Glazing firms have to set heavy panes in shopfronts, foyers and upper floors where no crane can stand. Four people with hand cups can't hold a large triple-glazed unit steady while it is screwed in. They need a walk-behind, battery-electric glass installation robot. One operator uses it to pick up a pane by vacuum, carry it across a level floor, turn it and offer it up to the frame with fine movements. It works indoors and out, in rain, dust and frost.

We are a specialist maker and sell through dealers, who demonstrate, hire out and repair the machines. Wearing parts must therefore come off with ordinary tools. We plan 120 machines a year.

We cut, fold, saw, weld, machine and assemble in house. Regular suppliers do castings, forgings, mouldings, formed plastics, gears, heat treatment, coating, electronics and drives.

| Need | Target or limit |
|---|---|
| Pane | 420 kg |
| Height of an upright pane's centre | 2.8 m |
| Outreach, boom level | 150 kg, 1.2 m ahead of the front tyres |
| Sideways adjustment, standing still | 150 mm in all |
| Pane positions | picked up lying flat on a 400 mm stack; set upright; turned from landscape to portrait |
| Doorway, without a pane | 900 x 2,100 mm |
| Length, for site hoists | 2.8 m |
| Machine mass, for tail lifts | 800 kg |
| Loading ramp, without a pane | 20 % |
| Supply | 230 V, 16 A site socket (IEC 60309); one shift per charge; recharged in 10 h |
| Grip | pane stays held if power fails; warning if vacuum falls; EN 13155 |
| Build cost | €16,000 |

The designer's answer:

**What tips it**

The brief wants 420 kg hung ahead of the wheels of a machine that weighs under 800 kg and fits a 900 mm door. Tipping therefore comes before strength.

I consider a forklift-type mast first. It gives height, but the outreach then needs a second slide at the top. A boom on a pivot 1,090 mm up gives both. A fixed boom loses on length: the machine is about 2.5 m long with the boom drawn in, and 700 mm more makes 3.2 m, too long for the hoist. So the boom telescopes by 700 mm.

Drawn in and level, the pane hangs 865 mm ahead of the front axle. On a 1,205 mm wheelbase it takes 420 x 865 / 1,205 = 301 kg off the rear wheels. Support legs reaching forward would stand where the wall is, so I use ballast: two 32.5 kg batteries, about 100 kg of plate under the tail and 66 kg on the boom's tail. I estimate that 90 kg then stay on the rear wheels.

At full reach the same pane would take off 545 kg, and the machine would tip. So a tipping guard reads lift, reach, tilt, shift and slope, and a ring load cell weighs the rear axle. The guard refuses any move that leaves too little margin. The side stabilisers' rollers hang about 99 mm off the floor, so I don't count them.

**Lift and reach**

Level, the pane pulls 4.12 kN x 1.935 m = 8.0 kNm about the pivot. One central lift actuator would be in the way of the reach actuator under the boom, so two stand 94 mm to each side. Each gives 16 kN. Their lever is 518 mm level but only 342 mm at 45 degrees, where 2 x 16 x 0.342 = 10.9 kNm meets an estimated 9.3 with the boom's own weight.

The outer boom is 100 x 100 x 5 tube and the inner one 80 x 80 x 6, both S355. Just ahead of the lift bridge I expect 7.5 kNm, and 7.5 kNm / 54 cm³ = 139 MPa. At the mouth, 395 kg raised to 2.8 m bends the inner tube by 3.88 kN x 1.22 m = 4.7 kNm, or 127 MPa from the pane alone, where the steel yields at 355. Head and nose add to that, and the welds' fatigue is still to be worked out. Acetal pads with shims guide it, and four collar plates stiffen the mouth they press on.

Pushing out at 45 degrees takes 3.7 kN for pane, head and inner boom. Pad friction adds about 4.5 kN (0.15 x 30 kN), against the actuator's 10 kN.

**Turning a pane through 135 degrees**

The cups must face the floor with the boom down and the wall with it up. The pane hangs 440 mm ahead of the tilt pin; with the head that makes 1.93 kNm.

A plain crank loses too much lever at its ends. With 25 kN it would need an arm of over 150 mm, which would swing out of the nose in front. A rack and gear keep their lever throughout. On the tilt pin itself the gears would stand where the knuckle's cheeks must go, so they sit on a shaft behind it, and a short chain with 9 and 11 teeth drives the knuckle. That gives 25 kN x 84 mm x 11/9 x 0.85 = 2.18 kNm. The chain pulls 34 kN against a strength of 172.

The gears are case-hardened 16MnCr5, the sprockets and rack 42CrMo4. Tension bolts push the tilt pin forward in slots to take up the chain.

Swivel (90 degrees each way) and rotation are turned by hand and held by 12 mm index pins. The cost aim decides this: two more drives with brakes and cables would buy little, because the operator stands at the pane anyway.

**Moving 100 mm sideways**

A slide under the boom's pivot would have to carry the whole 8 kNm. I slide the body on the front axle instead, where the slide mainly carries weight. Two chromed 40 mm bars join the carrier plates, and lined bushes in the chassis run on them. A self-locking 4 kN screw jack pushes between the bars; friction and a slight slope ask about 2 kN.

The front axle is a bought 1,200 kg transaxle, carrying about 1,010 kg. A 20 % ramp asks 1,308 N x 0.203 m = 266 Nm, plus rolling drag, and it gives 380 at its peak, for short spells. Its brake holds 480.

The rear wheels are a pair, 270 mm apart, so they roll round the kingpin when the operator swings the tiller. A thrust bearing and the load cell carry the weight; two bushes take the side loads.

**Making 120 a year**

Castings would need patterns paid back over few machines, and each change would cost another. Chassis, booms and head are therefore laser-cut plate, sawn tube and turned bosses, welded, then powder-coated or zinc-plated. Bearing seats are bored after welding, since heat pulls them out of line.

The two covers are vacuum-formed ASA. An injection mould of that size can't pay at this volume, and hand-laid glass fibre costs hours on every cover. Most joint pins are turned, hardened and ground 42CrMo4. Actuators, wheels, pumps, cups, motor controllers and bushes are bought, which also suits dealers' stocks.

**Keeping hold**

Four 290 mm cups sit on a frame whose bars and holders adjust in 50 mm steps. Taking 240 mm as sealed and 60 kPa, each pulls 2.7 kN, together 10.9 kN. Two circuits each have a pump, reservoir, check valve and a valve that keeps its state without current. They are fed ahead of the stop contactor, so an emergency stop doesn't drop the pane. The siren has its own cell.

Two pipes run along the boom, and coiled hoses follow the telescope. The cable loom has a slack loop at the mast and plugs into a junction box under the boom. Conduits take the motor leads forward.

**Order of work**

The welded chassis goes down between the carriers, and the bars slide in from the side before the front wheels are on. Steering, lift actuators, batteries and electrics follow. The boom is built aside, with its gear cluster inside, and pinned to the mast. Head, weights, hoses, covers, stabilisers and front wheels come last. Each cover comes off with four screws, once the stabiliser leg on its side is off, and joint pins with the screws at their ends.

**Against the brief**

- Pane of 420 kg: drawn in, at any lift with the head to the front, it rests on my estimate of 90 kg on the rear wheels. The guard asks for 80, and half the pane's thickness still comes off, so the machine must be weighed and the tail plate set by that. Swivelled, it is **missed** above about 35 degrees of lift by my estimate, until the front wheels stand wider.
- Centre at 2.8 m: the geometry reaches it, but **missed** with the full pane. By my estimate the guard allows 420 kg to 2.75 m and 395 kg at 2.8 m. More plate under the tail must win this back and balance the added cups; whether plate and cups together stay within the 120 kg still free is to be worked out.
- Outreach: met. The pane is 1,362 mm ahead of the tyres, with an estimated 190 kg.
- Sideways: 200 mm, met level. A swivelled 420 kg pane gets about 190 mm level, but only 100 mm at 20 degrees of lift, so it is missed there. For that the front wheels must stand wider; the doorway leaves less than 100 mm in all, and the need is to be worked out. The rear wheels stay put, so the machine also turns by up to 5 degrees, and the operator must square the pane again.
- Positions: setting upright and turning to portrait are met. Picking up flat at 400 mm is met for all but deep, heavy panes. Turned down 72 degrees, the cups would face the floor squarely only with the boom right down, and would then be 340 mm up, or lower as the boom extends to bring a deep pane clear of the tyres. So the head turns down 80 degrees. With the boom 10 degrees below level the cups are then 1,090 - 1,495 x 0.174 + 158 - 440 = 548 mm up drawn in, and 426 mm at full reach; from there the boom comes down to the stack. A 420 kg pane deeper than about 1.2 m is **missed**: it would have to lie further ahead than I expect the guard to allow. Can the buyer have those delivered upright?
- Doorway: met, 800 mm over the tyres and about 1,865 mm high, with the stabilisers folded, the frame turned upright and the cups moved in. The larger or added cups asked for below must come off for it wherever they stand out beyond the tyres.
- Length: met, about 2.5 m (865 mm ahead of the front axle, 1,630 behind) with the tiller upright. Lowered, it makes about 2.9 m, too long for the hoist.
- Mass: 680 kg, met as drawn; to be weighed, and again with the added cups and plate, which may bring it up to the limit.
- Ramp: the peak torque is enough at 680 kg. With 120 kg more of cups and plate the ramp asks 266 x 800 / 680 = 313 Nm plus rolling drag, of the 380, so the climb is to be tested at that mass, and so is grip. Without a pane the driven wheels carry only about 290 kg, so on a wet ramp it should climb tail first. With the nose uphill, going up or down, the operator would walk below a slipping machine, so without a pane the guard refuses more than 3 degrees of slope that way round and only lets the machine back off it.
- Charge: 105 Ah at 15 A is 7 h, but losses and the final taper come on top, so 10 h from empty isn't shown; a timed charge must settle it, or a larger charger. The inlet takes an IEC 60309 site lead directly, and the machine's own lead ends in an IEC 60309 plug, since a household plug would need an adapter on site. At 48 mm across it doesn't fit the 42 mm between the reach actuator's motor and the lift rod, so it hangs outside them. Half an hour's driving (28 Ah) and half an hour's lifting (20 Ah) use under half the battery; a full shift is to be tested.
- Grip: power failure and warning are covered. EN 13155 is to be tested, and the upright case is **missed**: at a friction of 0.5 four cups hold only 1.3 times the pane, and one circuit alone would let it slide. The alarm must mean "set it down". More or larger cups must let each circuit alone hold twice the pane: 2 x 4.12 / 0.5 = 16.5 kN, where two cups give 5.4. That is for dry glass; in rain the friction is lower, and it must be measured before the cups are chosen. The tilt drive has only 2.18 - 1.93 = 0.25 kNm to spare for their weight, or 58 kg at 440 mm, so tilt and lift must be worked out again with them. The model below still lacks every change asked for here; without the cups and the gear guard no machine may leave.
- Cost: not costed, so the €16,000 stays open until bought parts are quoted and welding hours counted. Hand-turned head axes, plate weldments and formed covers serve it.
- Rain, dust and frost: not shown. The tilt gearing is open, and actuators, drives and control box have no sealing grade yet; that must be specified, and a machine tried wet and frozen.
- Wearing parts: pads, rack and cups come off with ordinary tools. The large sprocket is **missed**: it is welded into the knuckle and must be bolted on instead.
- Fine movements: reach and shift run at 10 and 8 mm/s, but lift and tilt are **missed**: the lift's 1.2 degrees a second moves the pane at 41 mm/s drawn in and 55 at full reach, and the tilt's 3 degrees a second moves an edge 1 m from its pin at 52. Their driver needs a slow speed.

Other weak spots: 25 kN is much for a tilt actuator of this size and needs a supplier's confirmation; 16 kN would give only 1.4 kNm. The rack isn't hardened and will wear first. The tilt gearing is open, so hands must stay away; it needs a fixed guard. With the head turned up, the rack stands about 200 mm out of the nose plates, just where the head swings when it is turned down; how a guard leaves room for both is to be worked out. The boom's weights pass close to an upright tiller near 30 degrees of lift, and a hand would be caught well before that. So a switch in the steering arm looks for the folded tiller's tail, and above level the guard moves the lift only while the switch sees it. Boring the chassis seats needs a line-boring rig.

design.py (build123d, millimetres) builds the pieces and their assembly, and ends with product, the parts list, where each made piece names the folder of its shop programs. Its other words: bodies: what moves as one, the first standing still; joins: how the copies of a body hold; joints: a tree, each at 0 in the pose drawn; stops: copies that meet at the end of a range; loops: pins that close a linkage; couples: gears, screws, belts and cables; rolls: how it runs on the floor; springs: their two ends; cables: drawn only; order: each copy with the way it comes from, and how far; show: about six seconds of the product at work; along: threaded on before the wire is fixed; yearly: how many are made in a year; spec: the ratings, loads, sizes and flows of such a product; drives: what moves each axis; tools: tool points with their payload. Part 1 of 5:

FILE: design.py
"""Glazing robot. x runs rearward from the front axle, -y is its left side, z is up."""
import math
from functools import cache

from build123d import *


X, Y, Z = Vector(1, 0, 0), Vector(0, 1, 0), Vector(0, 0, 1)
UP = (Align.CENTER, Align.CENTER, Align.MIN)
SIDES = (-1, 1)  # left, right
G18, G14 = 9.73, 13.16  # pipe threads G1/8 and G1/4, ISO 228
PITCH = {4: 0.7, 5: 0.8, 6: 1, 8: 1.25, G18: 0.907, 10: 1.5, 12: 1.75, G14: 1.337, 16: 2, 20: 1.5, 22: 1.5, 30: 1.5, 40: 1.5}
RUN, WELD_GAP = 0.05, 0.3  # play of a pin in its bush, and of a cut hole round what is welded in
PRESS, SEAT, BALL_SEAT = 0.05, 0.03, 0.025  # interference of a bush, of a dowel or a bearing cup, and of a ball bearing's ring (N7)

STEER, STEER_RANGE = 26, 90
LIFT, LIFT_RANGE = 5, (-18, 45)  # at the top, the pane's centre is 2800 high and the weights stay a finger's gap over the steering arm
REACH, REACH_STROKE = 200, 700
TILT, TILT_RANGE = -19, (-80, 55)  # the cups face the floor with the boom right down, and over a 400 stack at any reach
SWIVEL, SWIVEL_RANGE = 15, 90
SHIFT = 100  # each way

# Wheels: 16 x 6.50-8 on rims with four bolts
TYRE_R, TYRE_W, RIM_R, RIM_DISC, TREAD_ROWS = 203, 165, 111, 4, 44
WHEEL_PCD, WHEEL_SPIGOT, HUB_FLANGE = 100, 60, 12
FRONT_TRACK, REAR_TRACK, WHEELBASE = 800 - TYRE_W, 270, 1205

# Axle carrier and side shift
SADDLE_Y, SADDLE_Z, SADDLE_HOLES = 212.5, 243, (80, 42)
CARRIER_T, BAR_D, BAR_XS, BAR_Z = 15, 40, (-40, 130), 365
CARRIER_Z, CARRIER_Y = SADDLE_Z + CARRIER_T, SADDLE_Y - CARRIER_T / 2
SLIDE_TUBE, SLIDE_BORE = (60, 2 * (CARRIER_Y - SHIFT)), 42  # its ends meet the carriers at each end of the shift
SLIDE_BUSH, WIPER, CHROME = (44, 30), (50, 7), 0.015  # outside and length of the bushes and wipers for a 40 bar, ISO 3547 and ISO 6195
SHIFT_X, SHIFT_SCREW, SHIFT_FLANGE, SHIFT_HOLES, JACK_HOLES, JACK_WORM = sum(BAR_XS) / 2, (22, 370), (60, 12), 40, (60, 56), -22  # the screw jack pushes midway between the bars

# Chassis: two spine plates with the deck strips on their edges
SPINE_Y, SPINE_T, DECK_T, SPINE_STEP = 45, 10, 4, (310, 318)
SPINE_OUT = SPINE_Y + SPINE_T
FRONT_DECK = [(-111, 440), (-111, 497, 4), (16, 566, 4), (250, 625, 4), (500, 681, 4), (680, 712, 4), (888, 735)]
REAR_DECK = [(1055, 745), (1250, 707, 4), (1454, 650, 4), (1454, 452)]
TAIL_Z, TRAY_Z, TRAY_T, TRAY_X, WALL_X, WALL_T, WALL_TOP = 452, 156, 6, 448, 902, 8, 436
BATTERY, BATTERY_Y = (395, 108, 286), 187  # front-terminal block of 105 Ah
BATTERY_X = WALL_X - BATTERY[0]
WALL_HOLE, WALL_TAB, WALL_LEADS = 14, (40, 16), {"mains": -25, "cell": 0, "tiller": 25}  # three leads pass through a tab of the rear wall, level with the tail's lower edge
STRAP_W, STRAP_T, STRAP_X, STRAP_Z = 30, 3, 484, 416
FOAM, FOAM_GAP, FOAM_AT = (100, 20, 12), 8, (100, 300)  # foam pads on the strap and the outer rail take blocks 2 under to 3 over size
STRAP_FRONT, STRAP_TOP, RAIL_Y = BATTERY_X - FOAM_GAP, TRAY_Z + BATTERY[2] + FOAM_GAP, BATTERY_Y + BATTERY[1] / 2 + FOAM_GAP
UNIT_FOOT = 4  # all units screw to the spine through feet of this thickness
UNITS = {"drive": (415, 345, 166, 90), "box": (425, 505, 170, 0), "contactor": (375, 505, 70, 0), "fuse": (475, 505, 70, 0),
         "pump": (815, 505, 130, 0), "valve": (830, 625, 130, 0), "tank": (210, 490, 200, 0), "driver": (430, 592, 150, 0), "siren": (-20, 450, 90, 0),
         "slope": (270, 360, 60, 0)}  # x, z, screw spacing, angle
SENSOR_PORT, SENSOR_H = (41, 0, 34), 48  # the vacuum sensor's port on the cups' side of a valve block, and its height
CABLE_SLOT, CABLE_SLOT_SIZE, CABLE_HOLES, CABLE_HOLE = (503, 405), (88, 40), [(292, 578), (772, 571), (456, 594)], 58
RAIL, EARTH, STAY_D, COVER_RESTS = (620, 880, 5, 20), (528, 462), 20, [(330, 624.2), (800, 707.2)]
TAIL_WEIGHT_T, TAIL_WEIGHTS, TAIL_BOLTS = 25, 3, [(1060, 560), (1370, 560)]
BOX_SIZE, BOX_WALL, BOARD, BOARD_HOLES, BOARD_Z = (150, 110, 44), 3, (130, 94), (120, 84), 9
LID_HOLES, MIDDLE_POST, ENTRY_D, ENTRY_XS, END_ENTRY_Y, ENTRY_Z = (BOX_SIZE[0] - 10, BOX_SIZE[1] - 10), (0, -9), 14, (-42, -14, 14, 42), 30, 28
CONSOLE_SIZE, CONSOLE_WALL, CONSOLE_HOLES, PANEL_HOLE = (200, 108, 28), 3, (180, 70), 22.3
PANEL = {"stop": (-62, -18), "horn": (-62, 19), "key": (-22, 19), "gauge": (-18, -18), "socket": (22, 19), "gland": (58, -8)}
INLET_SCREWS, INLET_Z, TILLER_LEAD_X, DECK_KNOB_X = (28, 512), 427, 1300, 450

# Steering
HEAD_Z, HEAD_D, HEAD_PLATES, HEAD_PLATE_T = (456, 700), 75, (462, 660), 10
KINGPIN_D, KINGPIN_FOOT, KINGPIN_Z = BAR_D, 54, (350, 786)  # it turns and floats in two of the side shift's bushes
HEAD_SEAL, END_FLOAT, THRUST = (50, 7), 1, (60, 13)  # shaft seals 40 x 50 x 7; the arm's hub over the head tube; thrust ball bearing 51108
CELL, CELL_SEAT, CELL_GLAND, CELL_SLOT = (62, 20), 8, (10, 44, 12), 12  # ring load cell; its seat's depth; its gland's diameter, reach and height, and the slot for it
CELL_Z = HEAD_Z[0] + CELL_SEAT - CELL[1]
THRUST_Z = CELL_Z - THRUST[1]
KEEL_T, AXLE_D, BALL, BALL_Z = 20, 32, (25, 52, 15), (-55, -3)  # bearing 6205 and its places in the hub
ARM_W, ARM_T, ARM_TOP, ARM_BOLT_Z, ARM_SPIGOT = 63, 4, 812, 765, 28
ARM_SCREWS, ARM_TOP_SCREW, KINGPIN_WASHER = [(90, 790), (90, 770)], (-33, 14), (10.5, 30, 2.5)
TILLER_SWITCH = (210, 790)  # x and z on the arm's left side, where the folded tiller's tail stands
DISC_SPRING, LINING = 1.65, 3  # the tiller's disc springs stand 2.05 high when free, and squeeze its linings to 2.5
TILLER_HINGE, TILLER_LEAN, TILLER, TILLER_TAIL, TILLER_NECK, TILLER_SOCKET, GRIP_SWEEP = (272, 782), 13, (40, 50, 3), 80, 280, 50, 16

# Stabilisers
BEAM_X, BEAM_Z, BEAM, BEAM_HALF, LEG_Y = 395, 205, 60, 285, 325
LEG, LEG_ROOT, LEG_LENGTH, LEG_DROOP, LEG_TOE = 50, 45, 335, 10, 5
EAR_R, EAR_T, LEG_PIN, LEG_STOP_R, LEG_OVERRUN = 42, 8, 20, 22, 1  # the leg swings a degree past each notch, so that the latch drops in
LATCH_T, LATCH_PIVOT, LATCH_PEG, LATCH_SPRING, LATCH_TRAVEL, LATCH_GAP = 6, (72, 38), 44, 21, 19, 0.5  # the gap takes the scatter of the welded lugs, and their paint
ROLLER_D, ROLLER_L, ROLLER_BORE, LEG_CAP = 70, 75, 25, 8

# Mast and lift
PIVOT, MAST, MAST_LEAN, MAST_Z = (1070, 1090), (150, 90, 8), 16, (-620, 55)
PIN_D, BOSS_D, KEEPER = 30, 50, (5, -32)
BUSH, BIG_BUSH, FLANGE = (30, 34, 42, 26), (40, 44, 53, 16), 2  # PTFE-lined flanged bushes, ISO 3547: bore, outside, flange, length
HOSE_BLOCK, HOSE_BLOCK_Z, PORT_Y = (40, 70, 40), -95, 22
FITTINGS = {G18: (6, 14, 22), G14: (8, 17, 24)}  # push-in fittings: thread length, hexagon, height
LIFT_FOOT, LIFT_TOP, LIFT_Y, TRUNNION = (565, 215), (-520, 150), 94, (40, 25)
EYE_D, CROSS_PIN, EYE_W, EYE_R, ROD_D, LIFT_PIN = 20, 25, 30, 18, 30, (16, 60)  # the lift pin is a shoulder screw
ACTUATORS = {"Lift": (850, 550), "Reach": (920, REACH_STROKE), "Tilt": (450, 260)}  # closed length, stroke
MOTOR_X, MOTOR_END, MOTOR_SOCKET = 62, 255, 12

# Boom: (u, v) from the pivot, u rearward along it
BOOM_V, OUTER, OUTER_U, INNER, INNER_U = 157, (100, 5), (-1120, 90), (80, 6), (-1445, -150)
BOOM_TOP, BOOM_UNDER = BOOM_V + OUTER[0] / 2, BOOM_V - OUTER[0] / 2
CHEEK_T, CAP_T, EYE_US, PIPE_V, PIPE_D, PIPE_U = 15, 8, (-205, -965), 229, 12, -1050
PAD, PAD_HOLES, PAD_U, COLLAR_T = (56, 66, 4), 44, -1090, 5
SHIM_T, PAD_SINK = 0.8, 0.8  # shims are chosen to leave 0.2 of play; screw heads lie under the pad's face
PAD_RELIEF = (14, 2)  # the rear pads straddle the tube's weld seam and the tips of the screws on its centre line
BULKHEAD_T, BULKHEAD_DEPTHS, BULKHEAD_GAP, BULKHEAD_VENT = 6, (8, 38), 0.5, (8, 20)  # they keep the inner tube square between the nose plates while the head is swivelled
BRIDGE_T, BRIDGE_Y, BRIDGE_V, BRIDGE_SLOT, LUG_T = 40, 128, 252, EYE_W + 3, 8
PIN_SEAT, CLEVIS = BRIDGE_Y + 1 - LIFT_PIN[1], EYE_W / 2 + 0.5 + LUG_T  # y of the lift pin's shoulder, and of a clevis's outside
MANIFOLD_U, MANIFOLD, MANIFOLD_SCREWS, GAUGE_U, GAUGE_Y, LAMP_U, KNOB_U = -130, (90, 70, 40), (42, 78), 70, 24, 60, 205
JUNCTION_U, JUNCTION, JUNCTION_SCREWS = -121, (44, 92, 40), 28  # the junction box, under the boom between the cheeks
LOOM_LEAN, SOCKET_L, LOOM_SOCKET_L, LOOM_PLUG = 35, 14, 20, ((24, 30), (18, 15))  # the loom leaves forward, and so passes the hose block with the boom right down
SOCKETS = {"loom": (3, 22, 24), "lamp": (0, -30, 14), "reach": (38, 19, 16), "tilt": (-38, 19, 16)}  # its sockets: place on the face and diameter
CONDUIT, CONDUIT_AT, CONDUIT_U = (16, 1.5), (52.75, 104.25), (-225, -420, -1055)
WEIGHT_PINS, WEIGHT_PIN_D, WEIGHT_HAND, WEIGHT_TS, TAIL_T = [(160, 80), (315, 80)], 25, (245, 165), (25, 25, 20), 10
WEIGHT_Y = TAIL_T / 2 + sum(WEIGHT_TS)
REACH_EYES, REACH_V, PENDANT_AT, PENDANT_LEAN, LEAD_AT = (-170, -1290), 63, (35, 115), 25, [(-455, 52, 55), (-395, 150, 45)]

# Tilt drive: actuator, rack, two gears, chain
NOSE_T, TILT_PIN, GEAR_SHAFT, TILT_EYE, SLOT_U = 10, (-1695, 160), (-1542, 118), (-930, -18), (-1400, -949)
NOSE_Y, NOSE_OUT, OIL_HOLE = INNER[0] / 2, INNER[0] / 2 + NOSE_T, (-1518, 152)
HUB_L = 2 * (NOSE_Y - FLANGE) - 1  # of both hubs; their play takes up the 0.8 by which the tube may be narrow
MODULE, GEAR_TEETH, BACKLASH, HEX, HUB_D = 6, 28, 0.3, 46, 56  # the two gears are hobbed as a pair, and go on with a tooth over the same corner of the hexagon
GEAR_SHIFT = 2  # the profile is moved out this far: the roots are thicker, and the rack passes under the reach actuator
# The pane and head pull the chain with 1930 Nm / 56.3 = 34 kN, a fifth of its 172 kN; at the drive's peak it is a quarter
CHAIN_PITCH, CHAIN_ROLLER, CHAIN_INSIDE, CHAIN_PLATE, CHAIN_PIN = 31.75, 19.05, 19.05, (4.8, 30), (9.5, 44.7)  # ISO 606 20AH-1 (ANSI 100 heavy)
SPROCKETS, SPROCKET_T, CHAIN_ROOM = (9, 11), 18, 23  # the gears and the knuckle's cheeks stand this far to each side of the chain
GAP_SEAT, GAP_ANGLE, GAP_FLANK, GAP_PLAY, TOOTH_H = 9.75, 120, 33, 0.1, 9  # ISO 606 teeth: seat radius and angle, flank radius, play under a roller, height over the pitch polygon
HUB_BEVEL = 3.5  # weld groove at each end of the tilt hub, outside the bush's flange
GEAR_T = HUB_L / 2 - CHAIN_ROOM
GEAR_R = MODULE * GEAR_TEETH / 2
GEAR_TIP = GEAR_R + GEAR_SHIFT + MODULE
RACK_RATE = math.radians(GEAR_R) * SPROCKETS[1] / SPROCKETS[0]  # mm of rack to a degree of tilt
RACK, RACK_GAPS, RACK_ENDS, FOLLOWER, FOLLOWER_AT = (30, 75), (-6, 9), (-124, 485), 22, (465, 20)
STUD_D, STUD_PLAIN, STUD_L, STUD_PITCH = 10, 11, 23, 1  # cam follower KR22: a plain shank, then M10 x 1
RACK_V = GEAR_SHAFT[1] - GEAR_R - GEAR_SHIFT + MODULE - RACK[0]  # its underside
RACK_EYE_U = TILT_EYE[0] - ACTUATORS["Tilt"][0] - 5 - round((TILT - TILT_RANGE[0]) * RACK_RATE)
GUIDE_U, GUIDE, GUIDE_HOLES = -1480, (70, 12, 12), 30
TENSION_U, TENSION_Y, COLLAR = -1612, 62, (44, 20)
CHAIN_SLOPE = math.degrees(math.atan2(GEAR_SHAFT[1] - TILT_PIN[1], GEAR_SHAFT[0] - TILT_PIN[0]))

# Head: x is negative toward the pane
SWIVEL_AT, BLOCK, KNUCKLE_T = (-145, 45), (50, 70, 80), 15
INDEX_R, INDEX_T, INDEX_ANGLES, PLUNGER_D, PLUNGER_LIFT, PLUNGER_THREAD = 72, 10, (0, SWIVEL, 45, SWIVEL_RANGE), 12, 12, 20  # the slots, to each side, leave walls of 6 and more
INDEX_SLOT = (2, PLUNGER_D + 0.3)  # radial slots: the fork may settle under its load without hanging on the pin
SWITCH_R, SWITCH = 46, (12, 1, 45)  # the swivel switch, M12 x 1, sees the upper ear's tail while the head faces the front
FORK_T, FORK_W, FORK_WEB, FORK_BOSS, FORK_BOSS_D = 15, 60, 95, (56, 110), 58
FORK_GAP, CAP_SCREW_X = BLOCK[2] / 2 + FLANGE + 0.4, 10
DISC_X, DISC_D, DISC_T, DISC_NOTCHES, NOTCH_R, NECK_D = 113, 156, 10, 8, 71, 55
FRAME_X, MAIN_BAR, SLEEVE, MID_SLEEVE, END_SLEEVE, BAR_BOLT_Y = 180, (50, 4, 1130), (60, 4), 280, 130, 115
CROSS_Y, CROSS_BAR, CROSS_END, LEVER_Y, SLEEVE_SCREW_Y, TIP_SCREW_Z = 530, (40, 3), 357, 452, 545, 346
CUP_Z, CUP_OFFSET, CUP_D, CUP_FACE, CUP_TRAVEL, HOLDER, STEM_D = 310, 50, 290, 295, 20, (50, 4, 50), 20  # the holders point outward, so that the cups are centred on the spindle
DOG_D, DOG_STEP, SCREW_BOSS = 7, 50, (20, 12)  # each hand screw's dog point enters one of a row of holes in its bar
CUP_LUG_T, CUP_BACK, CUP_GUIDE, STEM_BUSH = 20, 255, (30, 70), (23, 15)  # the guide's bushes are 20 x 23 x 15, ISO 3547
STEM_HEAD, STEM_THREAD, STEM_WASHER = (28, 15), (16, 27), 4
GUIDE_FRONT = CUP_BACK - STEM_HEAD[1] - CUP_TRAVEL
GUIDE_BACK = GUIDE_FRONT - CUP_GUIDE[1]
CUP_SPRING = CUP_BACK - FRAME_X - CUP_LUG_T / 2

# Side covers: sections along x as (half width, height)
COVER_T, COVER_SEAM, SILL_Y = 3.1, 57, 275  # the wall is what is left of a 5 mm sheet
COVER_ROWS = [  # x, height at the seam, shoulder, crease, lower crease, root of the sill, top of the sill
    (40, 560, (150, 538), (310, 450), (308, 290), (262, 264), 236),
    (240, 615, (148, 592), (306, 498), (303, 296), (260, 268), 235),
    (440, 661, (146, 638), (294, 542), (290, 312), (254, 270), 232),
    (640, 698, (144, 676), (280, 577), (277, 372), (249, 267), 227),
    (840, 723, (142, 702), (267, 603), (265, 420), (248, 263), 221),
    (1040, 744, (140, 722), (252, 620), (252, 466), (236, 260), 216),
    (1240, 714, (140, 692), (240, 628), (240, 488), (176, 258), 214),
    (1440, 660, (140, 646), (228, 620), (228, 492), (136, 258), 214),
    (1540, 630, (140, 620), (222, 602), (222, 492), (124, 258), 214)]
BONNET_RISE, BONNET_EDGE = 9, 30  # the front panel stands proud, with a bevel down to the crease
BONNET_ENDS = [((880, 262, 614), (0.16, 0.84, 0.52)), ((1032, 140, 733), (0.42, 0.28, 0.86))]
ARCH, ARCH_R = (45, 245), 232  # centre and radius of the front wheel arch
FLARE = [(275, 330), (286, 330), (298, 330), (323, 305), (329, 285), (331, 200), (342, 10)]  # poles of its section: radius, half width
CREASE_R, COVER_EDGE_R, COVER_BLEND = 26, 16, 9
COVER_NOSE = [((-118, 57, 0), (-0.95, 0.31, 0)), ((15, 57, 570), (-0.47, 0.1, 0.88))]  # planes: a point and the normal
COVER_TAIL = [((1459, 57, 0), (0.94, 0.34, 0))]
FORM_Y, FORM_Z, FORM_NOTCH = 30, 120, (1300, 0, 395)  # where the formed shell ends in the scrap: beyond the seam, under the hem and under the tail
COVER_HEM = [(330, 250), (432, 250, 10), (446, 236, 10), (446, 152), (930, 142), (976, 164), (982, 330, 190), (1130, 460, 230), (1480, 456)]
LIFT_SLOT, LIFT_SLOT_R, COVER_HOLE = (510, 700, 124), 12, 8  # x from, x to, half width
SILL_SCREWS, FLARE_SCREW, TAIL_SCREW = [(470, 186), (834, 186)], (60, 507), (1190, 515)
FLANK_Y, FLANK_TAPER = 242.8, 3.2  # the skin at the tail screw


# ---------------------------------------------------------------- sketches and features that many pieces share
def polar(radius, angle, about=(0, 0)):
    return (about[0] + radius * math.cos(math.radians(angle)), about[1] + radius * math.sin(math.radians(angle)))


def outline(*points):
    """A closed sketch through the points; a third number rounds that corner."""
    area = sum(a[0] * b[1] - a[1] * b[0] for a, b in zip(points, points[1:] + points[:1]))
    with BuildSketch() as sketch:
        Polygon(*[p[:2] for p in (points if area > 0 else points[::-1])], align=None)
        for x, y, radius in (p for p in points if len(p) > 2):
            fillet(sketch.vertices().sort_by_distance((x, y, 0))[0], radius)
    return sketch.sketch


def beside(points, gap):
    """The line that runs `gap` to the left of the given one; rounded corners stay concentric."""
    ways = [(Vector(b[:2]) - Vector(a[:2])).normalized() for a, b in zip(points, points[1:])]
    moved = []
    for p, a, b in zip(points, ways[:1] + ways, ways + ways[-1:]):
        step = Vector(-a.Y - b.Y, a.X + b.X) * (gap / (1 + a.dot(b)))
        moved.append((p[0] + step.X, p[1] + step.Y, *[r - math.copysign(1, a.cross(b).Z) * gap for r in p[2:]]))
    return moved


def eased(points):
    """One smooth curve along a line whose corners are rounded."""
    poles = [Vector(points[0])]
    for before, (x, y, radius), after in zip(points, points[1:], points[2:]):
        corner = Vector(x, y)
        back, on = ((Vector(p[:2]) - corner).normalized() for p in (before, after))
        turn = math.radians(180 - back.get_angle(on))
        reach = 3 * radius * math.tan(turn / 4) / math.cos(turn / 2)
        poles += [corner + back * reach, corner, corner + on * reach]
    spans = len(poles) - 2
    return Edge.make_bspline([*poles, Vector(points[-1])], [0] * 3 + list(range(spans + 1)) + [spans] * 3, 3)


def bent(points, thickness):
    """The section of a sheet that lies to the left of a line."""
    return outline(*points, *beside(points, thickness)[::-1])


def mirrored(points):
    """A half outline and its mirror image about the sketch's y axis."""
    return [*points, *[(-p[0], *p[1:]) for p in points[::-1] if p[0]]]


def lathe(*points):
    """Revolves an outline of (radius, z) about z."""
    revolve(Plane.XZ * outline(*points), Axis.Z)


def holes(diameter, *centres):
    """Round holes in the sketch at hand."""
    with Locations(*centres):
        Circle(diameter / 2, mode=Mode.SUBTRACT)


def at(point, way, x=None):
    """A place whose z axis points along `way`."""
    way = Vector(way).normalized()
    return Plane(point, x or ((0, 1, 0) if abs(way.X) > 0.9 else Vector(1, 0, 0) - way * way.X), way).location


def drill(diameter, depth, *places, tip=False):
    """Holes along -z of each place; with `tip` they end in the drill's point."""
    r = diameter / 2
    with BuildPart(mode=Mode.PRIVATE) as tool:
        lathe((0, 0), (r, 0), (r, -depth), (0, -depth - tip * 0.6 * r))
    add([place * tool.part for place in places], mode=Mode.SUBTRACT)


def tapped(size, depth, *places):
    """Blind threads, drilled three pitches deeper."""
    drill(size, depth, *places)
    drill(core(size), depth + 3 * PITCH[size], *places, tip=True)


def core(size):
    return round((size - PITCH[size]) * 20) / 20


def block(x0, x1, y0, y1, z0, z1, radius=0, mode=Mode.ADD):
    """A box between bounds, with its upright edges rounded."""
    extrude(Pos(0, 0, z0) * outline(*[(x, y, radius)[:2 + bool(radius)] for x, y in ((x0, y0), (x1, y0), (x1, y1), (x0, y1))]), z1 - z0, mode=mode)


def rod(diameter, length, *places):
    """Round bosses along +z of each place."""
    with Locations(*places):
        Cylinder(diameter / 2, length, align=UP)


def hollow_section(width, height, wall):
    """Cold-formed hollow section, EN 10219."""
    with BuildSketch() as sketch:
        RectangleRounded(width, height, 2 * wall)
        RectangleRounded(width - 2 * wall, height - 2 * wall, wall, mode=Mode.SUBTRACT)
    return sketch.sketch


def tube(width, height, wall, start, end):
    extrude(Pos(0, 0, start) * hollow_section(width, height, wall), end - start)


def stepped(start, *steps, lead=1):
    """A turned shaft from z = start upward in (diameter, length) steps; each edge that a part is slid over has a lead-in."""
    points, z = [(0, start)], start
    for (before, _), (d, length), (after, _) in zip([(0, 0), *steps], steps, [*steps[1:], (0, 0)]):
        low, high = (min(lead, length / 4) * (d - other > 2.5 * lead) for other in (before, after))
        points += [(d / 2 - low, z)] * bool(low) + [(d / 2, z + low), (d / 2, z + length - high)] + [(d / 2 - high, z + length)] * bool(high)
        z += length
    lathe(*points, (0, z))


def bored(start, *steps, lead=0.5):
    """A through bore from z = start upward in (diameter, length) steps, with a lead-in at both mouths."""
    points, z = [], start
    for d, length in steps:
        points += [(d / 2, z), (d / 2, z + length)]
        z += length
    (first, _), (last, _) = points[0], points[-1]
    revolve(Plane.XZ * outline((0, start), (first + lead, start), (first, start + lead), *points[1:-1], (last, z - lead), (last + lead, z), (0, z)), Axis.Z, mode=Mode.SUBTRACT)


def hexagon(across, height, z=0, mode=Mode.ADD):
    with BuildSketch(Plane.XY.offset(z), mode=Mode.PRIVATE) as sketch:
        RegularPolygon(across / 2, 6, major_radius=False)
    extrude(sketch.sketch, height, mode=mode)


def grid(dx, dy):
    return [(a * dx / 2, b * dy / 2) for a in SIDES for b in SIDES]


def unit_screws(name):
    x, z, spacing, angle = UNITS[name]
    return [polar(end * spacing / 2, angle, (x, z)) for end in SIDES]


def on_line(line, x):
    """The height of a line of points at x."""
    a, b = next((a, b) for a, b in zip(line, line[1:]) if a[0] <= x <= b[0] and a[0] < b[0])
    return a[1] + (b[1] - a[1]) * (x - a[0]) / (b[0] - a[0])


def on_deck(x, deck=REAR_DECK):
    """A place on a deck's underside, square to it."""
    return at((x, 0, on_line(deck, x)), (on_line(deck, x - 1) - on_line(deck, x), 0, 1))


SIDE = Rot(90, 0, 0)  # stands a plate up: its outline is (x, z), its thickness runs toward -y
ACROSS = Plane((0, 0, 0), Y, X).location  # stands a plate across: its outline is (y, z), its thickness runs along x
STEERING = Pos(WHEELBASE, 0, 0) * Rot(0, 0, STEER)
TILLER_FRAME = STEERING * Pos(TILLER_HINGE[0], 0, TILLER_HINGE[1]) * Rot(0, TILLER_LEAN, 0)
GRIP = TILLER_FRAME * Pos(0, 0, TILLER_NECK)
LEGS = [Pos(BEAM_X, s * LEG_Y, BEAM_Z) * Rot(0, 0, s * (90 + LEG_TOE)) for s in SIDES]
DROOP = Pos(LEG_ROOT, 0, 0) * Rot(0, LEG_DROOP, 0)
MAST_FRAME = Pos(PIVOT[0], 0, PIVOT[1]) * Rot(0, MAST_LEAN, 0)
CONSOLE_SLOPE = math.degrees(math.atan2(FRONT_DECK[-1][1] - FRONT_DECK[-2][1], FRONT_DECK[-1][0] - FRONT_DECK[-2][0]))
CONSOLE = Pos(FRONT_DECK[-1][0], 0, FRONT_DECK[-1][1]) * Rot(0, -CONSOLE_SLOPE, 0) * Pos(-CONSOLE_SIZE[0] / 2 - 2, 0, DECK_T)
BOOM = Pos(PIVOT[0], 0, PIVOT[1]) * Rot(0, LIFT, 0)
SHAFT = BOOM * Pos(GEAR_SHAFT[0], 0, GEAR_SHAFT[1]) * SIDE * Rot(0, 0, -90)
KNUCKLE = BOOM * Pos(TILT_PIN[0], 0, TILT_PIN[1]) * Rot(0, TILT, 0)
BARREL = KNUCKLE * Pos(SWIVEL_AT[0], 0, SWIVEL_AT[1])
FORK = BARREL * Rot(0, 0, SWIVEL)
SPINDLE = FORK * at((0, 0, 0), -X, Y)  # z toward the pane
RACK_FRAME = BOOM * at((GEAR_SHAFT[0], 0, RACK_V + RACK[0] / 2), X, Z)
CUP_PLACES = [(s, h) for s in SIDES for h in SIDES]
CUPS = [FORK * at((0, s * (CROSS_Y + CUP_OFFSET), h * CUP_Z), -X, s * Y) for s, h in CUP_PLACES]
WHEELS = [*[at((0, s * FRONT_TRACK / 2, TYRE_R), s * Y) for s in SIDES], *[STEERING * at((0, s * REAR_TRACK / 2, TYRE_R), s * Y) for s in SIDES]]
BRANCHES = [BOOM * at((-1530, 164, -472), (-0.5, 0.75, 0.4)), BOOM * at((-1745, 116, 100), (0.7, -0.25, -0.67))]  # where the red and the blue hose branch
LIFT_EYES = [(Vector(LIFT_FOOT[0], s * LIFT_Y, LIFT_FOOT[1]), (BOOM * Pos(LIFT_TOP[0], s * LIFT_Y, LIFT_TOP[1])).position) for s in SIDES]
PAD_FACES = [BOOM * Pos(0, 0, BOOM_V) * Rot(angle, 0, 0) for angle in (0, 90, 180, 270)]  # top, left, bottom, right
PLUNGERS = [FORK * at((INDEX_R, 0, FORK_GAP + FORK_T), Z), FORK * at((-FORK_WEB, 0, NOTCH_R), X)]


def both(x, y, z):
    """The place on the left and on the right, each with z pointing outward."""
    return [at((x, s * y, z), s * Y) for s in SIDES]


def plates(y, thickness):
    """A pair of upright plates whose inner faces lie at y on each side."""
    return [Pos(0, -y, 0) * SIDE, Pos(0, y + thickness, 0) * SIDE]


def unit(name, side):
    x, z, _, angle = UNITS[name]
    return at((x, side * SPINE_OUT, z), side * Y, (math.cos(math.radians(angle)), 0, math.sin(math.radians(angle))))


# ---------------------------------------------------------------- covers
@cache
def cover_body(inset):
    """The right cover as a solid, `inset` under its skin."""
    def section(x, line):
        line = beside(line[::-1], inset)
        skin, corner = eased(line), (line[-1][0], line[0][1])
        return Plane.YZ.offset(x) * Face(Wire([skin, Edge.make_line(skin @ 1, corner), Edge.make_line(corner, skin @ 0)]))

    def cut_off(part, planes, radius, seen):
        """Cuts an end off, and rounds those of its edges that are seen."""
        for point, normal in planes:
            split(bisect_by=Plane(point, z_dir=normal).offset(-inset), keep=Keep.BOTTOM)
        cuts = [f for f in part.faces().filter_by(GeomType.PLANE) if any(f.normal_at().get_angle(Vector(normal)) < 0.1 for _, normal in planes)]
        fillet(list(dict.fromkeys(e for f in cuts for e in f.edges() if seen(e @ 0.5) and e.bounding_box().max.Y > COVER_SEAM)), radius - inset)

    def blend():
        """Rounds the hollow crease that the last union has left."""
        hollow = [e for e in body.edges(Select.NEW) if (e @ 0.5).X > ARCH[0] and (e @ 0.5).Y > FORM_Y + 5 and (e @ 0.5).Z > FORM_Z + 5]
        fillet(hollow, COVER_BLEND + inset)

    with BuildPart(mode=Mode.PRIVATE) as bonnet:
        loft([section(x, [(20, top + BONNET_RISE + 3), (shoulder[0] + 3, shoulder[1] + BONNET_RISE, 150), (crease[0] - BONNET_EDGE, crease[1] + BONNET_EDGE + 3, 30), (crease[0] - 10, crease[1] - 8)])
              for x, top, shoulder, crease, *_ in COVER_ROWS[:7]])
        cut_off(bonnet, BONNET_ENDS, 25, lambda p: p.Z > 620 and p.X < 1200)
        block(ARCH[0], 1600, FORM_Y, 400, FORM_Z, 800, mode=Mode.INTERSECT)
    with BuildPart(mode=Mode.PRIVATE) as flare:
        with BuildSketch(Pos(ARCH[0], 0, ARCH[1]) * Rot(0, 90, 0)):
            with BuildLine():
                wall = BSpline(beside(FLARE, -inset), [0, 0, 0, 0, 1, 2, 3, 6, 6, 6, 6], 3)
                Polyline(wall @ 1, (0, (wall @ 1).Y), (0, (wall @ 0).Y), wall @ 0)
            make_face()
        revolve(axis=Axis((ARCH[0], 0, ARCH[1]), (0, 1, 0)))
        block(-400, 400, FORM_Y, 400, FORM_Z, 700, mode=Mode.INTERSECT)
        cut_off(flare, COVER_NOSE, COVER_EDGE_R, lambda p: p.Z > 200)
    with BuildPart() as body:
        loft([section(x, [(20, top + 4), (*shoulder, 150), (*crease, CREASE_R), (*lower, 25), (*root, 17), (SILL_Y, sill, 20), (SILL_Y, 110)]) for x, top, shoulder, crease, lower, root, sill in COVER_ROWS])
        block(ARCH[0], 1600, FORM_Y, 400, FORM_Z, 800, mode=Mode.INTERSECT)
        with Locations(Pos(FORM_NOTCH) * Rot(6, 0, 6)):
            Box(400, 800, 400, align=(Align.MIN, Align.CENTER, Align.MAX), mode=Mode.SUBTRACT)
        cut_off(body, COVER_TAIL, COVER_EDGE_R, lambda p: p.Z > 440)
        add(bonnet.part)
        blend()
        add(flare.part)
        blend()
    return body.part


def cover_scrap():
    """What is routed off the formed shell, seen from the side: both wheel arches and the hem."""
    front = ARCH[0] - 75
    with BuildSketch() as sketch:
        add(outline((-200, -200), (-200, ARCH[1]), (ARCH[0], ARCH[1]), (ARCH[0], COVER_HEM[0][1]), *COVER_HEM, (COVER_HEM[-1][0], -200)))
        with Locations(ARCH):
            Circle(ARCH_R)
        top = ARCH[1] + math.sqrt(ARCH_R ** 2 - (ARCH[0] - front) ** 2)
        add(outline((-200, 0), (front, 0), (front, top), (-200, top - 30)))
    return sketch.sketch


@cache
def make_right_cover():
    with BuildPart() as part:
        add(cover_body(0))
        add(cover_body(COVER_T), mode=Mode.SUBTRACT)
        split(bisect_by=Plane.XZ.offset(-COVER_SEAM), keep=Keep.BOTTOM)
        extrude(Plane.XZ * cover_scrap(), -400, mode=Mode.SUBTRACT)
        block(*LIFT_SLOT[:2], 0, LIFT_SLOT[2], 600, 800, LIFT_SLOT_R, Mode.SUBTRACT)
        drill(COVER_HOLE, 200, *[at((x, 350, z), Y) for x, z in (*SILL_SCREWS, FLARE_SCREW, TAIL_SCREW)])
    return part.part


def make_left_cover():
    with BuildPart() as part:
        add(make_right_cover())
        mirror(about=Plane.XZ, mode=Mode.REPLACE)
    return part.part


# ---------------------------------------------------------------- standard parts
KEY = {4: 3, 5: 4, 6: 5, 8: 6, 10: 8, 12: 10, 16: 14}
SPANNER, NUT = {6: 10, 8: 13, 10: 16, 12: 18, 16: 24}, {6: 5.2, 8: 6.8, 12: 10.8, 16: 14.8}


@cache
def make_cap_screw(d, length):
    head = {4: 7, 5: 8.5, 6: 10, 8: 13, 10: 16, 12: 18}[d]
    with BuildPart() as part:
        stepped(-length, (d, length), (head, d), lead=0.5)
        hexagon(KEY[d], d, 0.45 * d, Mode.SUBTRACT)
    return part.part


@cache
def make_button_screw(d, length):
    head, height = {5: (9.5, 2.75), 6: (10.5, 3.3), 8: (14, 4.4)}[d]
    with BuildPart() as part:
        lathe((0, -length), (d / 2 - 0.5, -length), (d / 2, 0.5 - length), (d / 2, 0), (head / 2, 0), (head / 2, 0.15 * height), (0.4 * head, 0.65 * height), (0.25 * head, height), (0, height))
        hexagon(KEY[d] - 1, height, 0.4 * height, Mode.SUBTRACT)
    return part.part


@cache
def make_sunk_screw(d, length):
    with BuildPart() as part:
        lathe((0, -length), (d / 2, -length), (d / 2, -0.62 * d), (1.12 * d, 0), (0, 0))
        hexagon(KEY[d] - 1, d, -0.4 * d, Mode.SUBTRACT)
    return part.part


@cache
def make_hex_bolt(d, length):
    with BuildPart() as part:
        hexagon(SPANNER[d], {10: 6.4, 12: 7.5}[d])
        stepped(-length, (d, length), lead=0.5)
    return part.part


@cache
def make_set_screw(d, length):
    with BuildPart() as part:
        stepped(-length, (d, length), lead=0.6)
        hexagon(d / 2, d, -0.4 * d, Mode.SUBTRACT)
    return part.part


@cache
def make_tapping_screw():
    with BuildPart() as part:
        stepped(-9.5, (2.9, 9.5), (5.5, 2.4), lead=0.4)
    return part.part


@cache
def make_nut(d, thin=False):
    with BuildPart() as part:
        hexagon(SPANNER[d], d / 2 if thin else NUT[d])
        if not thin:
            stepped(NUT[d], (0.92 * SPANNER[d], 0.3 * d), lead=0.5)
        drill(d, 2 * d, Pos(0, 0, 1.5 * d))
    return part.part


@cache
def make_ring(bore, outside, width):
    """Washers, bearing rings and the outlines of springs."""
    with BuildPart() as part:
        lathe((bore / 2, 0), (outside / 2, 0), (outside / 2, width), (bore / 2, width))
    return part.part


@cache
def make_dowel(d, length):
    with BuildPart() as part:
        stepped(0, (d, length), lead=d / 10)
    return part.part


def make_thrust_race():
    """The shaft washer of the kingpin's thrust bearing, with its balls."""
    with BuildPart() as part:
        lathe((KINGPIN_D / 2, 0), (THRUST[0] / 2 - 1, 0), (THRUST[0] / 2 - 1, 4), (27, 4), (27, 9), (23, 9), (23, 4), (KINGPIN_D / 2, 4))
    return part.part


def make_thrust_cover():
    """Its housing washer, with the skirt that shuts the grease in."""
    rim, height = THRUST[0] / 2, THRUST[1]
    with BuildPart() as part:
        lathe((KINGPIN_D / 2 + 1, 9), (rim - 0.8, 9), (rim - 0.8, 1.5), (rim, 1.5), (rim, height), (KINGPIN_D / 2 + 1, height))
    return part.part


# ---------------------------------------------------------------- pins, bushes and washers that the joints share
def pin(diameter, length, deep=18):
    """A plain pin about its middle, tapped M8 at both ends."""
    with BuildPart() as part:
        stepped(-length / 2, (diameter - RUN, length))
        tapped(8, deep, *[at((0, 0, end * length / 2), end * Z) for end in SIDES])
    return part.part


def bush(bore, outside, flange, length):
    """A flanged bush; z = 0 is the face that it is pressed against."""
    with BuildPart() as part:
        stepped(-FLANGE, (flange, FLANGE), (outside + PRESS, length - FLANGE), lead=0.5)
        bored(-FLANGE, (bore, length), lead=0.3)
    return part.part


def plain_bush(bore, outside, length):
    """From z = 0 down."""
    with BuildPart() as part:
        stepped(-length, (outside + PRESS, length), lead=0.5)
        bored(-length, (bore, length), lead=0.3)
    return part.part


def make_lip_seal(bore, outside, width):
    """A shaft seal or wiper, from z = 0 down; its rubber coat is pressed into the seat."""
    with BuildPart() as part:
        lathe((bore / 2 + 1.5, 0), (outside / 2 + 0.1, 0), (outside / 2 + 0.1, -width), (outside / 2 - 1.5, -width), (outside / 2 - 1.5, -2), (bore / 2 + 2.5, -2), (bore / 2 + 2, 1 - width), (bore / 2, 2 - width))
    return part.part


def boss(outside, bore, length):
    """A bush housing about its middle."""
    with BuildPart() as part:
        stepped(-length / 2, (outside, length))
        bored(-length / 2, (bore, length))
    return part.part


def washer(outside, bore, thickness):
    with BuildPart() as part:
        with BuildSketch():
            Circle(outside / 2)
            holes(bore, (0, 0))
        extrude(amount=thickness)
    return part.part


def make_bush():
    return bush(*BUSH)


def make_big_bush():
    return bush(*BIG_BUSH)


def make_end_washer():
    return washer(42, 8.5, 5)


def make_pin_washer():
    return washer(30, 8.5, 3)


def make_thrust_cap():
    """Two screws hold it, so that it can't turn loose."""
    with BuildPart() as part:
        rod(48, 8, Pos())
        with Locations(*[(s * CAP_SCREW_X, 0, 8) for s in SIDES]):
            CounterSinkHole(4.25, 9, counter_sink_angle=90)
    return part.part


# ---------------------------------------------------------------- wheels and front axle
@cache
def make_tyre():
    half, groove = TYRE_W / 2, 6
    wall = [(RIM_R - 6, 69), (RIM_R + 1, 73), (RIM_R + 8, 77), (148, half + 1, 110), (TYRE_R, half - 3, 22)]
    ribs = [p for z in (46, 15, -15, -46) for p in ((TYRE_R, z + 2.5), (TYRE_R - 4, z + 2), (TYRE_R - 4, z - 2), (TYRE_R, z - 2.5))]
    with BuildPart(mode=Mode.PRIVATE) as sipe:  # one zigzag groove of the turf tread, which runs down over the shoulders
        zigzag = [(-90, 8), (-46, 0), (-31, 8), (-15, 0), (0, 8), (15, 0), (31, 8), (46, 0), (90, 8)]
        extrude(Plane((168, -8, 0), Z, X) * outline(*[(z, -y) for z, y in zigzag], *[(z, -y - 8) for z, y in zigzag[::-1]]), 45)
        floor = [(160, half - 5), (182, half - 7), (TYRE_R - groove, half - 22)]
        extrude(Plane.XZ * outline(*floor, *[(r, -z) for r, z in floor[::-1]]), 20, both=True, mode=Mode.SUBTRACT)
    with BuildPart() as part:
        lathe(*[(r, -z, *c) for r, z, *c in wall[::-1]], *wall, *ribs)
        with PolarLocations(0, TREAD_ROWS, 180 / TREAD_ROWS):
            add(sipe.part, mode=Mode.SUBTRACT)
    return part.part


def make_rim():
    well = [(WHEEL_SPIGOT / 2, RIM_DISC / 2), (84, RIM_DISC / 2, 8), (88, 36, 6), (100, 46, 6), (102, 72, 4), (RIM_R, 77), (RIM_R + 1, 73), (RIM_R - 6, 69), (RIM_R - 6, 48), (91, 33)]
    with BuildPart() as part:
        lathe(*well, *[(r, -z, *c) for r, z, *c in well[::-1]])
        drill(13, 20, *[Pos(*polar(WHEEL_PCD / 2, 90 * k), 10) for k in range(4)])
        rod(9, 30, Rot(0, 0, 45) * at((0, 96, 39), (0, -0.6, 0.8)))  # valve
    return part.part


def make_transaxle():
    """Case with gears, differential, motor and brake."""
    motor = polar(124, 20)
    with BuildPart() as part:
        stepped(-295, (60, 225), (100, 140), (60, 225), lead=3)
        with BuildSketch(Plane.XY.offset(-50)):
            Circle(88)
            with Locations(motor):
                Circle(64)
            make_hull()
        extrude(amount=85)
        rod(122, 110, Pos(*motor, 35))
        rod(96, 30, Pos(*motor, 145))
        for s in SIDES:
            with Locations((0, (SADDLE_Z - TYRE_R) / 2, s * SADDLE_Y)):
                Box(110, SADDLE_Z - TYRE_R, 70)
            drill(10, 26, *[at((x, SADDLE_Z - TYRE_R, s * SADDLE_Y + y), Y) for x, y in grid(*SADDLE_HOLES)])
            drill(30.2, 240, at((0, 0, s * 295), s * Z))
    return part.part


def make_half_shaft():
    seat = -RIM_DISC / 2
    with BuildPart() as part:
        stepped(seat - 255, (30, 255 - HUB_FLANGE - 8), (44, 8), (130, HUB_FLANGE), (WHEEL_SPIGOT - 0.1, 8), (18, 18))
        hexagon(27, 12, seat + 8)
        drill(12, HUB_FLANGE, *[Pos(*polar(WHEEL_PCD / 2, 90 * k), seat) for k in range(4)])
    return part.part


def make_carrier_foot():
    with BuildPart() as part:
        with BuildSketch():
            RectangleRounded(116, 74, 8)
            holes(11, *grid(*SADDLE_HOLES))
        extrude(amount=CARRIER_T)
    return part.part


def carrier_end(screws):
    with BuildPart() as part:
        with BuildSketch():
            add(outline((-52, CARRIER_Z), (52, CARRIER_Z), (BAR_XS[1] + 36, BAR_Z - 30, 30), (BAR_XS[1] + 36, BAR_Z + 36, 30), (BAR_XS[0] - 36, BAR_Z + 36, 30), (BAR_XS[0] - 36, BAR_Z - 40, 30)))
            holes(BAR_D + 0.5, *[(x, BAR_Z) for x in BAR_XS])  # the bars line up in their bushes, then the caps are tightened
            if screws:
                holes(9, *[(SHIFT_X + s * SHIFT_HOLES / 2, BAR_Z) for s in SIDES])
        extrude(amount=CARRIER_T)
    return part.part


def make_left_carrier():
    return carrier_end(False)


def make_right_carrier():
    return carrier_end(True)


def make_slide_bar():
    length = 2 * (CARRIER_Y + CARRIER_T)
    with BuildPart() as part:
        rod(BAR_D - RUN - 2 * CHROME, length, Pos(0, 0, -length / 2))
        tapped(8, 18, *[at((s * CAP_SCREW_X, 0, end * length / 2), end * Z) for end in SIDES for s in SIDES])
    return part.part


# ---------------------------------------------------------------- actuators: z runs from the case's eye toward the rod's
def eye(bore, radius, width, neck, turn=0):
    """An eye about the y axis, with its neck along z."""
    end = -math.copysign(radius, neck)
    place = Rot(0, 0, turn) * SIDE
    extrude(place * outline((-radius, neck), (radius, neck), (radius, end, radius - 1), (-radius, end, radius - 1)), width / 2, both=True)
    drill(bore, 2 * width, place * Pos(0, 0, width))


def make_actuator_drive(bore=EYE_D):
    """Gear case with its end cover, and the hood over motor, brake and potentiometer."""
    with BuildPart() as part:
        block(-23, 100, -37, 37, 28, 56, 20)
        fillet(part.edges().group_by(Axis.Z)[0], 8)
        block(-22, 99, -36, 36, 56, 58, 19)  # seam
        block(-23, 100, -37, 37, 58, 90, 20)
        block(27, 99, -36, 36, 90, 92, 15)  # seam
        block(26, 100, -37, 37, 92, MOTOR_END, 16)
        for s in SIDES:
            block(45, 81, s * 36, s * 37, 200, 245, mode=Mode.SUBTRACT)  # recess of the rating plate
        drill(9, 2.5, *both(MOTOR_X, 37, 45))
        rod(7, 2, *both(MOTOR_X, 34.5, 45))  # the cover's screws
        extrude(Pos(0, 0, 28) * outline((30, -14, 5), (30, 14, 5), (76, 0, 4)), -8)  # lever of the hand release
        drill(7, 5, at((42, 0, 20), -Z))
        rod(22, MOTOR_SOCKET, Pos(MOTOR_X, 0, MOTOR_END))  # keyed socket for motor, brake, switches and potentiometer
        rod(ROD_D, 12, Pos(0, 0, 90))  # thread for the tube
        eye(bore + 0.1, EYE_R, EYE_W, 30)
    return part.part

def make_actuator_tube(name):
    closed, stroke = ACTUATORS[name]
    with BuildPart() as part:
        with BuildSketch(Plane.XY.offset(90)):
            RectangleRounded(46, 50, 9)
            with Locations((0, 25), (0, -25), (23, 0), (-23, 0)):
                Circle(2.5, mode=Mode.SUBTRACT)
        extrude(amount=closed - 38 - 90)
        drill(ROD_D + 6, stroke + 20, Pos(0, 0, closed - 38))
        drill(ROD_D, 13, at((0, 0, 90), -Z))
        drill(ROD_D + 10, 7, Pos(0, 0, closed - 38))
    return part.part


def make_actuator_wiper(name):
    with BuildPart() as part:
        with BuildSketch(Plane.XY.offset(ACTUATORS[name][0] - 38)):
            RectangleRounded(46, 50, 9)
            holes(ROD_D + 0.2, (0, 0))
        extrude(amount=12)
        with BuildSketch(Plane.XY.offset(ACTUATORS[name][0] - 38)):
            Circle((ROD_D + 10) / 2)
            holes(ROD_D + 6, (0, 0))
        extrude(amount=-6)
    return part.part


def make_actuator_rod(name, bore=EYE_D):
    stroke = ACTUATORS[name][1]
    with BuildPart() as part:
        stepped(-stroke - 58, (ROD_D + 5.8, 20), (ROD_D, stroke + 22), lead=0.5)
        eye(bore + 0.1, EYE_R, EYE_W, -20)
    return part.part


def make_shift_case():
    """Screw jack: a worm turns the nut. It stands on z = 0, with its motor toward +y."""
    with BuildPart() as part:
        block(-42, 42, -40, 40, 0, 66, 6)
        rod(62, 135, at((JACK_WORM, 38, 33), Y))
        rod(16, 12, at((JACK_WORM, 173, 33), Y))  # keyed socket
        drill(SHIFT_SCREW[0] + 0.2, 66, Pos(0, 0, 66))
        drill(8, 18, *[at((x, y, 0), -Z) for x, y in grid(*JACK_HOLES)])
    return part.part


def make_shift_rod():
    """The jack's trapezoidal screw, drawn plain, with its end flange under z = 0."""
    (diameter, length), thickness = SHIFT_SCREW, SHIFT_FLANGE[1]
    with BuildPart() as part:
        stepped(-length, (diameter, length - thickness), SHIFT_FLANGE)
        drill(8, thickness, *[Pos(s * SHIFT_HOLES / 2, 0, 0) for s in SIDES])
    return part.part


# ---------------------------------------------------------------- chassis weldment
def make_spine_plate():
    stop = WHEELBASE - KEEL_T / 2  # the keel's lug meets this tab at full lock
    with BuildPart() as part:
        with BuildSketch():
            add(outline(*FRONT_DECK[1:], *REAR_DECK, (stop, TAIL_Z), (stop, TAIL_Z - 24), (stop - 45, TAIL_Z - 24), (stop - 65, TAIL_Z), (WALL_X, TAIL_Z), (WALL_X, TRAY_Z),
                        (SPINE_STEP[0], TRAY_Z, 30), (*SPINE_STEP, 10), (FRONT_DECK[0][0], SPINE_STEP[1], 40)))
            with Locations((SHIFT_X, SPINE_STEP[1])):
                SlotCenterToCenter(2 * (BAR_Z - SPINE_STEP[1]), SHIFT_SCREW[0] + 6, rotation=90, mode=Mode.SUBTRACT)  # the jack goes in from below
            holes(9, *[(SHIFT_X + x, BAR_Z + z) for x, z in grid(*JACK_HOLES)])
            with Locations((625, 450)):
                RectangleRounded(150, 300, 40, mode=Mode.SUBTRACT)  # service window
            with Locations(CABLE_SLOT):
                SlotOverall(*CABLE_SLOT_SIZE, rotation=90, mode=Mode.SUBTRACT)
            holes(CABLE_HOLE, *CABLE_HOLES)
            with Locations((BEAM_X, BEAM_Z)):
                RectangleRounded(BEAM + WELD_GAP, BEAM + WELD_GAP, 8, mode=Mode.SUBTRACT)
            holes(SLIDE_TUBE[0] + WELD_GAP, *[(x, BAR_Z) for x in BAR_XS])
            holes(TRUNNION[0] + WELD_GAP, LIFT_FOOT)
            holes(6, EARTH, *{p for name in UNITS for p in unit_screws(name)})
            holes(10, *TAIL_BOLTS)
        extrude(amount=SPINE_T)
    return part.part


def deck(line):
    with BuildPart() as part:
        extrude(Plane.XZ * bent(line, DECK_T), SPINE_OUT, both=True)
    return part.part


def make_front_deck():
    with BuildPart() as part:
        add(deck(FRONT_DECK))
        with Locations(CONSOLE):
            Box(CONSOLE_HOLES[0] - 22, 2 * SPINE_Y - 14, 20, mode=Mode.SUBTRACT)
        drill(4, 10, *[CONSOLE * Pos(x, y, 1) for x, y in grid(*CONSOLE_HOLES)])
        drill(6, 10, on_deck(DECK_KNOB_X, FRONT_DECK) * Pos(0, 0, DECK_T + 1))
    return part.part


def make_deck_knob():
    with BuildPart() as part:
        stepped(-10, (6, 10), (16, 8), (24, 18), lead=1.5)
    return part.part


def make_rear_deck():
    with BuildPart() as part:
        add(deck(REAR_DECK))
        drill(ARM_W + 5, 20, on_deck(WHEELBASE) * Pos(0, 0, 10))
        drill(20, 20, on_deck(TILLER_LEAD_X) * Pos(0, 0, 10))
        drill(5.5, 10, *[at((REAR_DECK[-1][0] + 6, s * INLET_SCREWS[0] / 2, INLET_SCREWS[1]), X) for s in SIDES])
    return part.part


def make_grommet():
    with BuildPart() as part:
        lathe((5, -2), (11, -2), (11, 0), (10, 0), (10, DECK_T), (14, DECK_T), (12, DECK_T + 3), (5, DECK_T + 3))
    return part.part


def make_lining(length, width, lining, wall):
    """A grommet for a hole or slot in a wall that lies from z = 0 down."""
    with BuildPart() as part:
        for z, height, wider, mode in ((0, 1.5, 4, Mode.ADD), (-wall, wall, 0, Mode.ADD), (-wall - 1.5, 1.5, 1.5, Mode.ADD), (-wall - 1.5, wall + 3, -2 * lining, Mode.SUBTRACT)):
            with BuildSketch(Plane.XY.offset(z)):
                SlotOverall(length + wider, width + wider) if length > width else Circle((width + wider) / 2)
            extrude(amount=height, mode=mode)
    return part.part


def make_tray():
    """Battery tray whose flanges take the sill screws."""
    inner = SILL_Y - COVER_T - 0.1 - TRAY_T
    with BuildPart() as part:
        extrude(Plane.YZ.offset(TRAY_X) * bent([(inner, 198), (inner, TRAY_Z, 8), (-inner, TRAY_Z, 8), (-inner, 198)], TRAY_T), WALL_X - TRAY_X, dir=X)
        drill(6, 20, *[place for x, z in SILL_SCREWS for place in both(x, SILL_Y, z)], *[Pos(STRAP_X, s * BATTERY_Y, TRAY_Z) for s in SIDES])
    return part.part


def make_battery_rail():
    """Welded along its outer side."""
    with BuildPart() as part:
        block(*RAIL[:2], -RAIL[2] / 2, RAIL[2] / 2, 0, RAIL[3])
    return part.part


def make_rear_wall():
    with BuildPart() as part:
        with BuildSketch():
            add(outline(*mirrored([(225, TRAY_Z - TRAY_T, 10), (225, WALL_TOP, 10), (WALL_TAB[0], WALL_TOP, 4), (WALL_TAB[0], TAIL_Z + WALL_TAB[1], 10)])))
            holes(WALL_HOLE, *[(y, TAIL_Z) for y in WALL_LEADS.values()])
            holes(6, *[(s * BATTERY_Y, STRAP_Z) for s in SIDES])
        extrude(amount=WALL_T)
    return part.part


def make_slide_tube():
    """Each end takes a bush, and a wiper outside it."""
    length = SLIDE_TUBE[1]
    with BuildPart() as part:
        stepped(-length / 2, SLIDE_TUBE)
        bored(-length / 2, WIPER, SLIDE_BUSH, (SLIDE_BORE, length - 2 * (WIPER[1] + SLIDE_BUSH[1])), SLIDE_BUSH, WIPER)
    return part.part


def make_trunnion():
    shoulder, end = LIFT_Y - EYE_W / 2 - 0.2, LIFT_Y + EYE_W / 2 + 0.3
    with BuildPart() as part:
        stepped(-end, (TRUNNION[1], end - shoulder), (TRUNNION[0], 2 * shoulder), (TRUNNION[1], end - shoulder))
        tapped(8, 18, *[at((0, 0, s * end), s * Z) for s in SIDES])
    return part.part


def make_head_plate():
    with BuildPart() as part:
        with BuildSketch():
            Rectangle(130, 2 * SPINE_Y)
            holes(HEAD_D + WELD_GAP, (0, 0))
        extrude(amount=HEAD_PLATE_T)
    return part.part
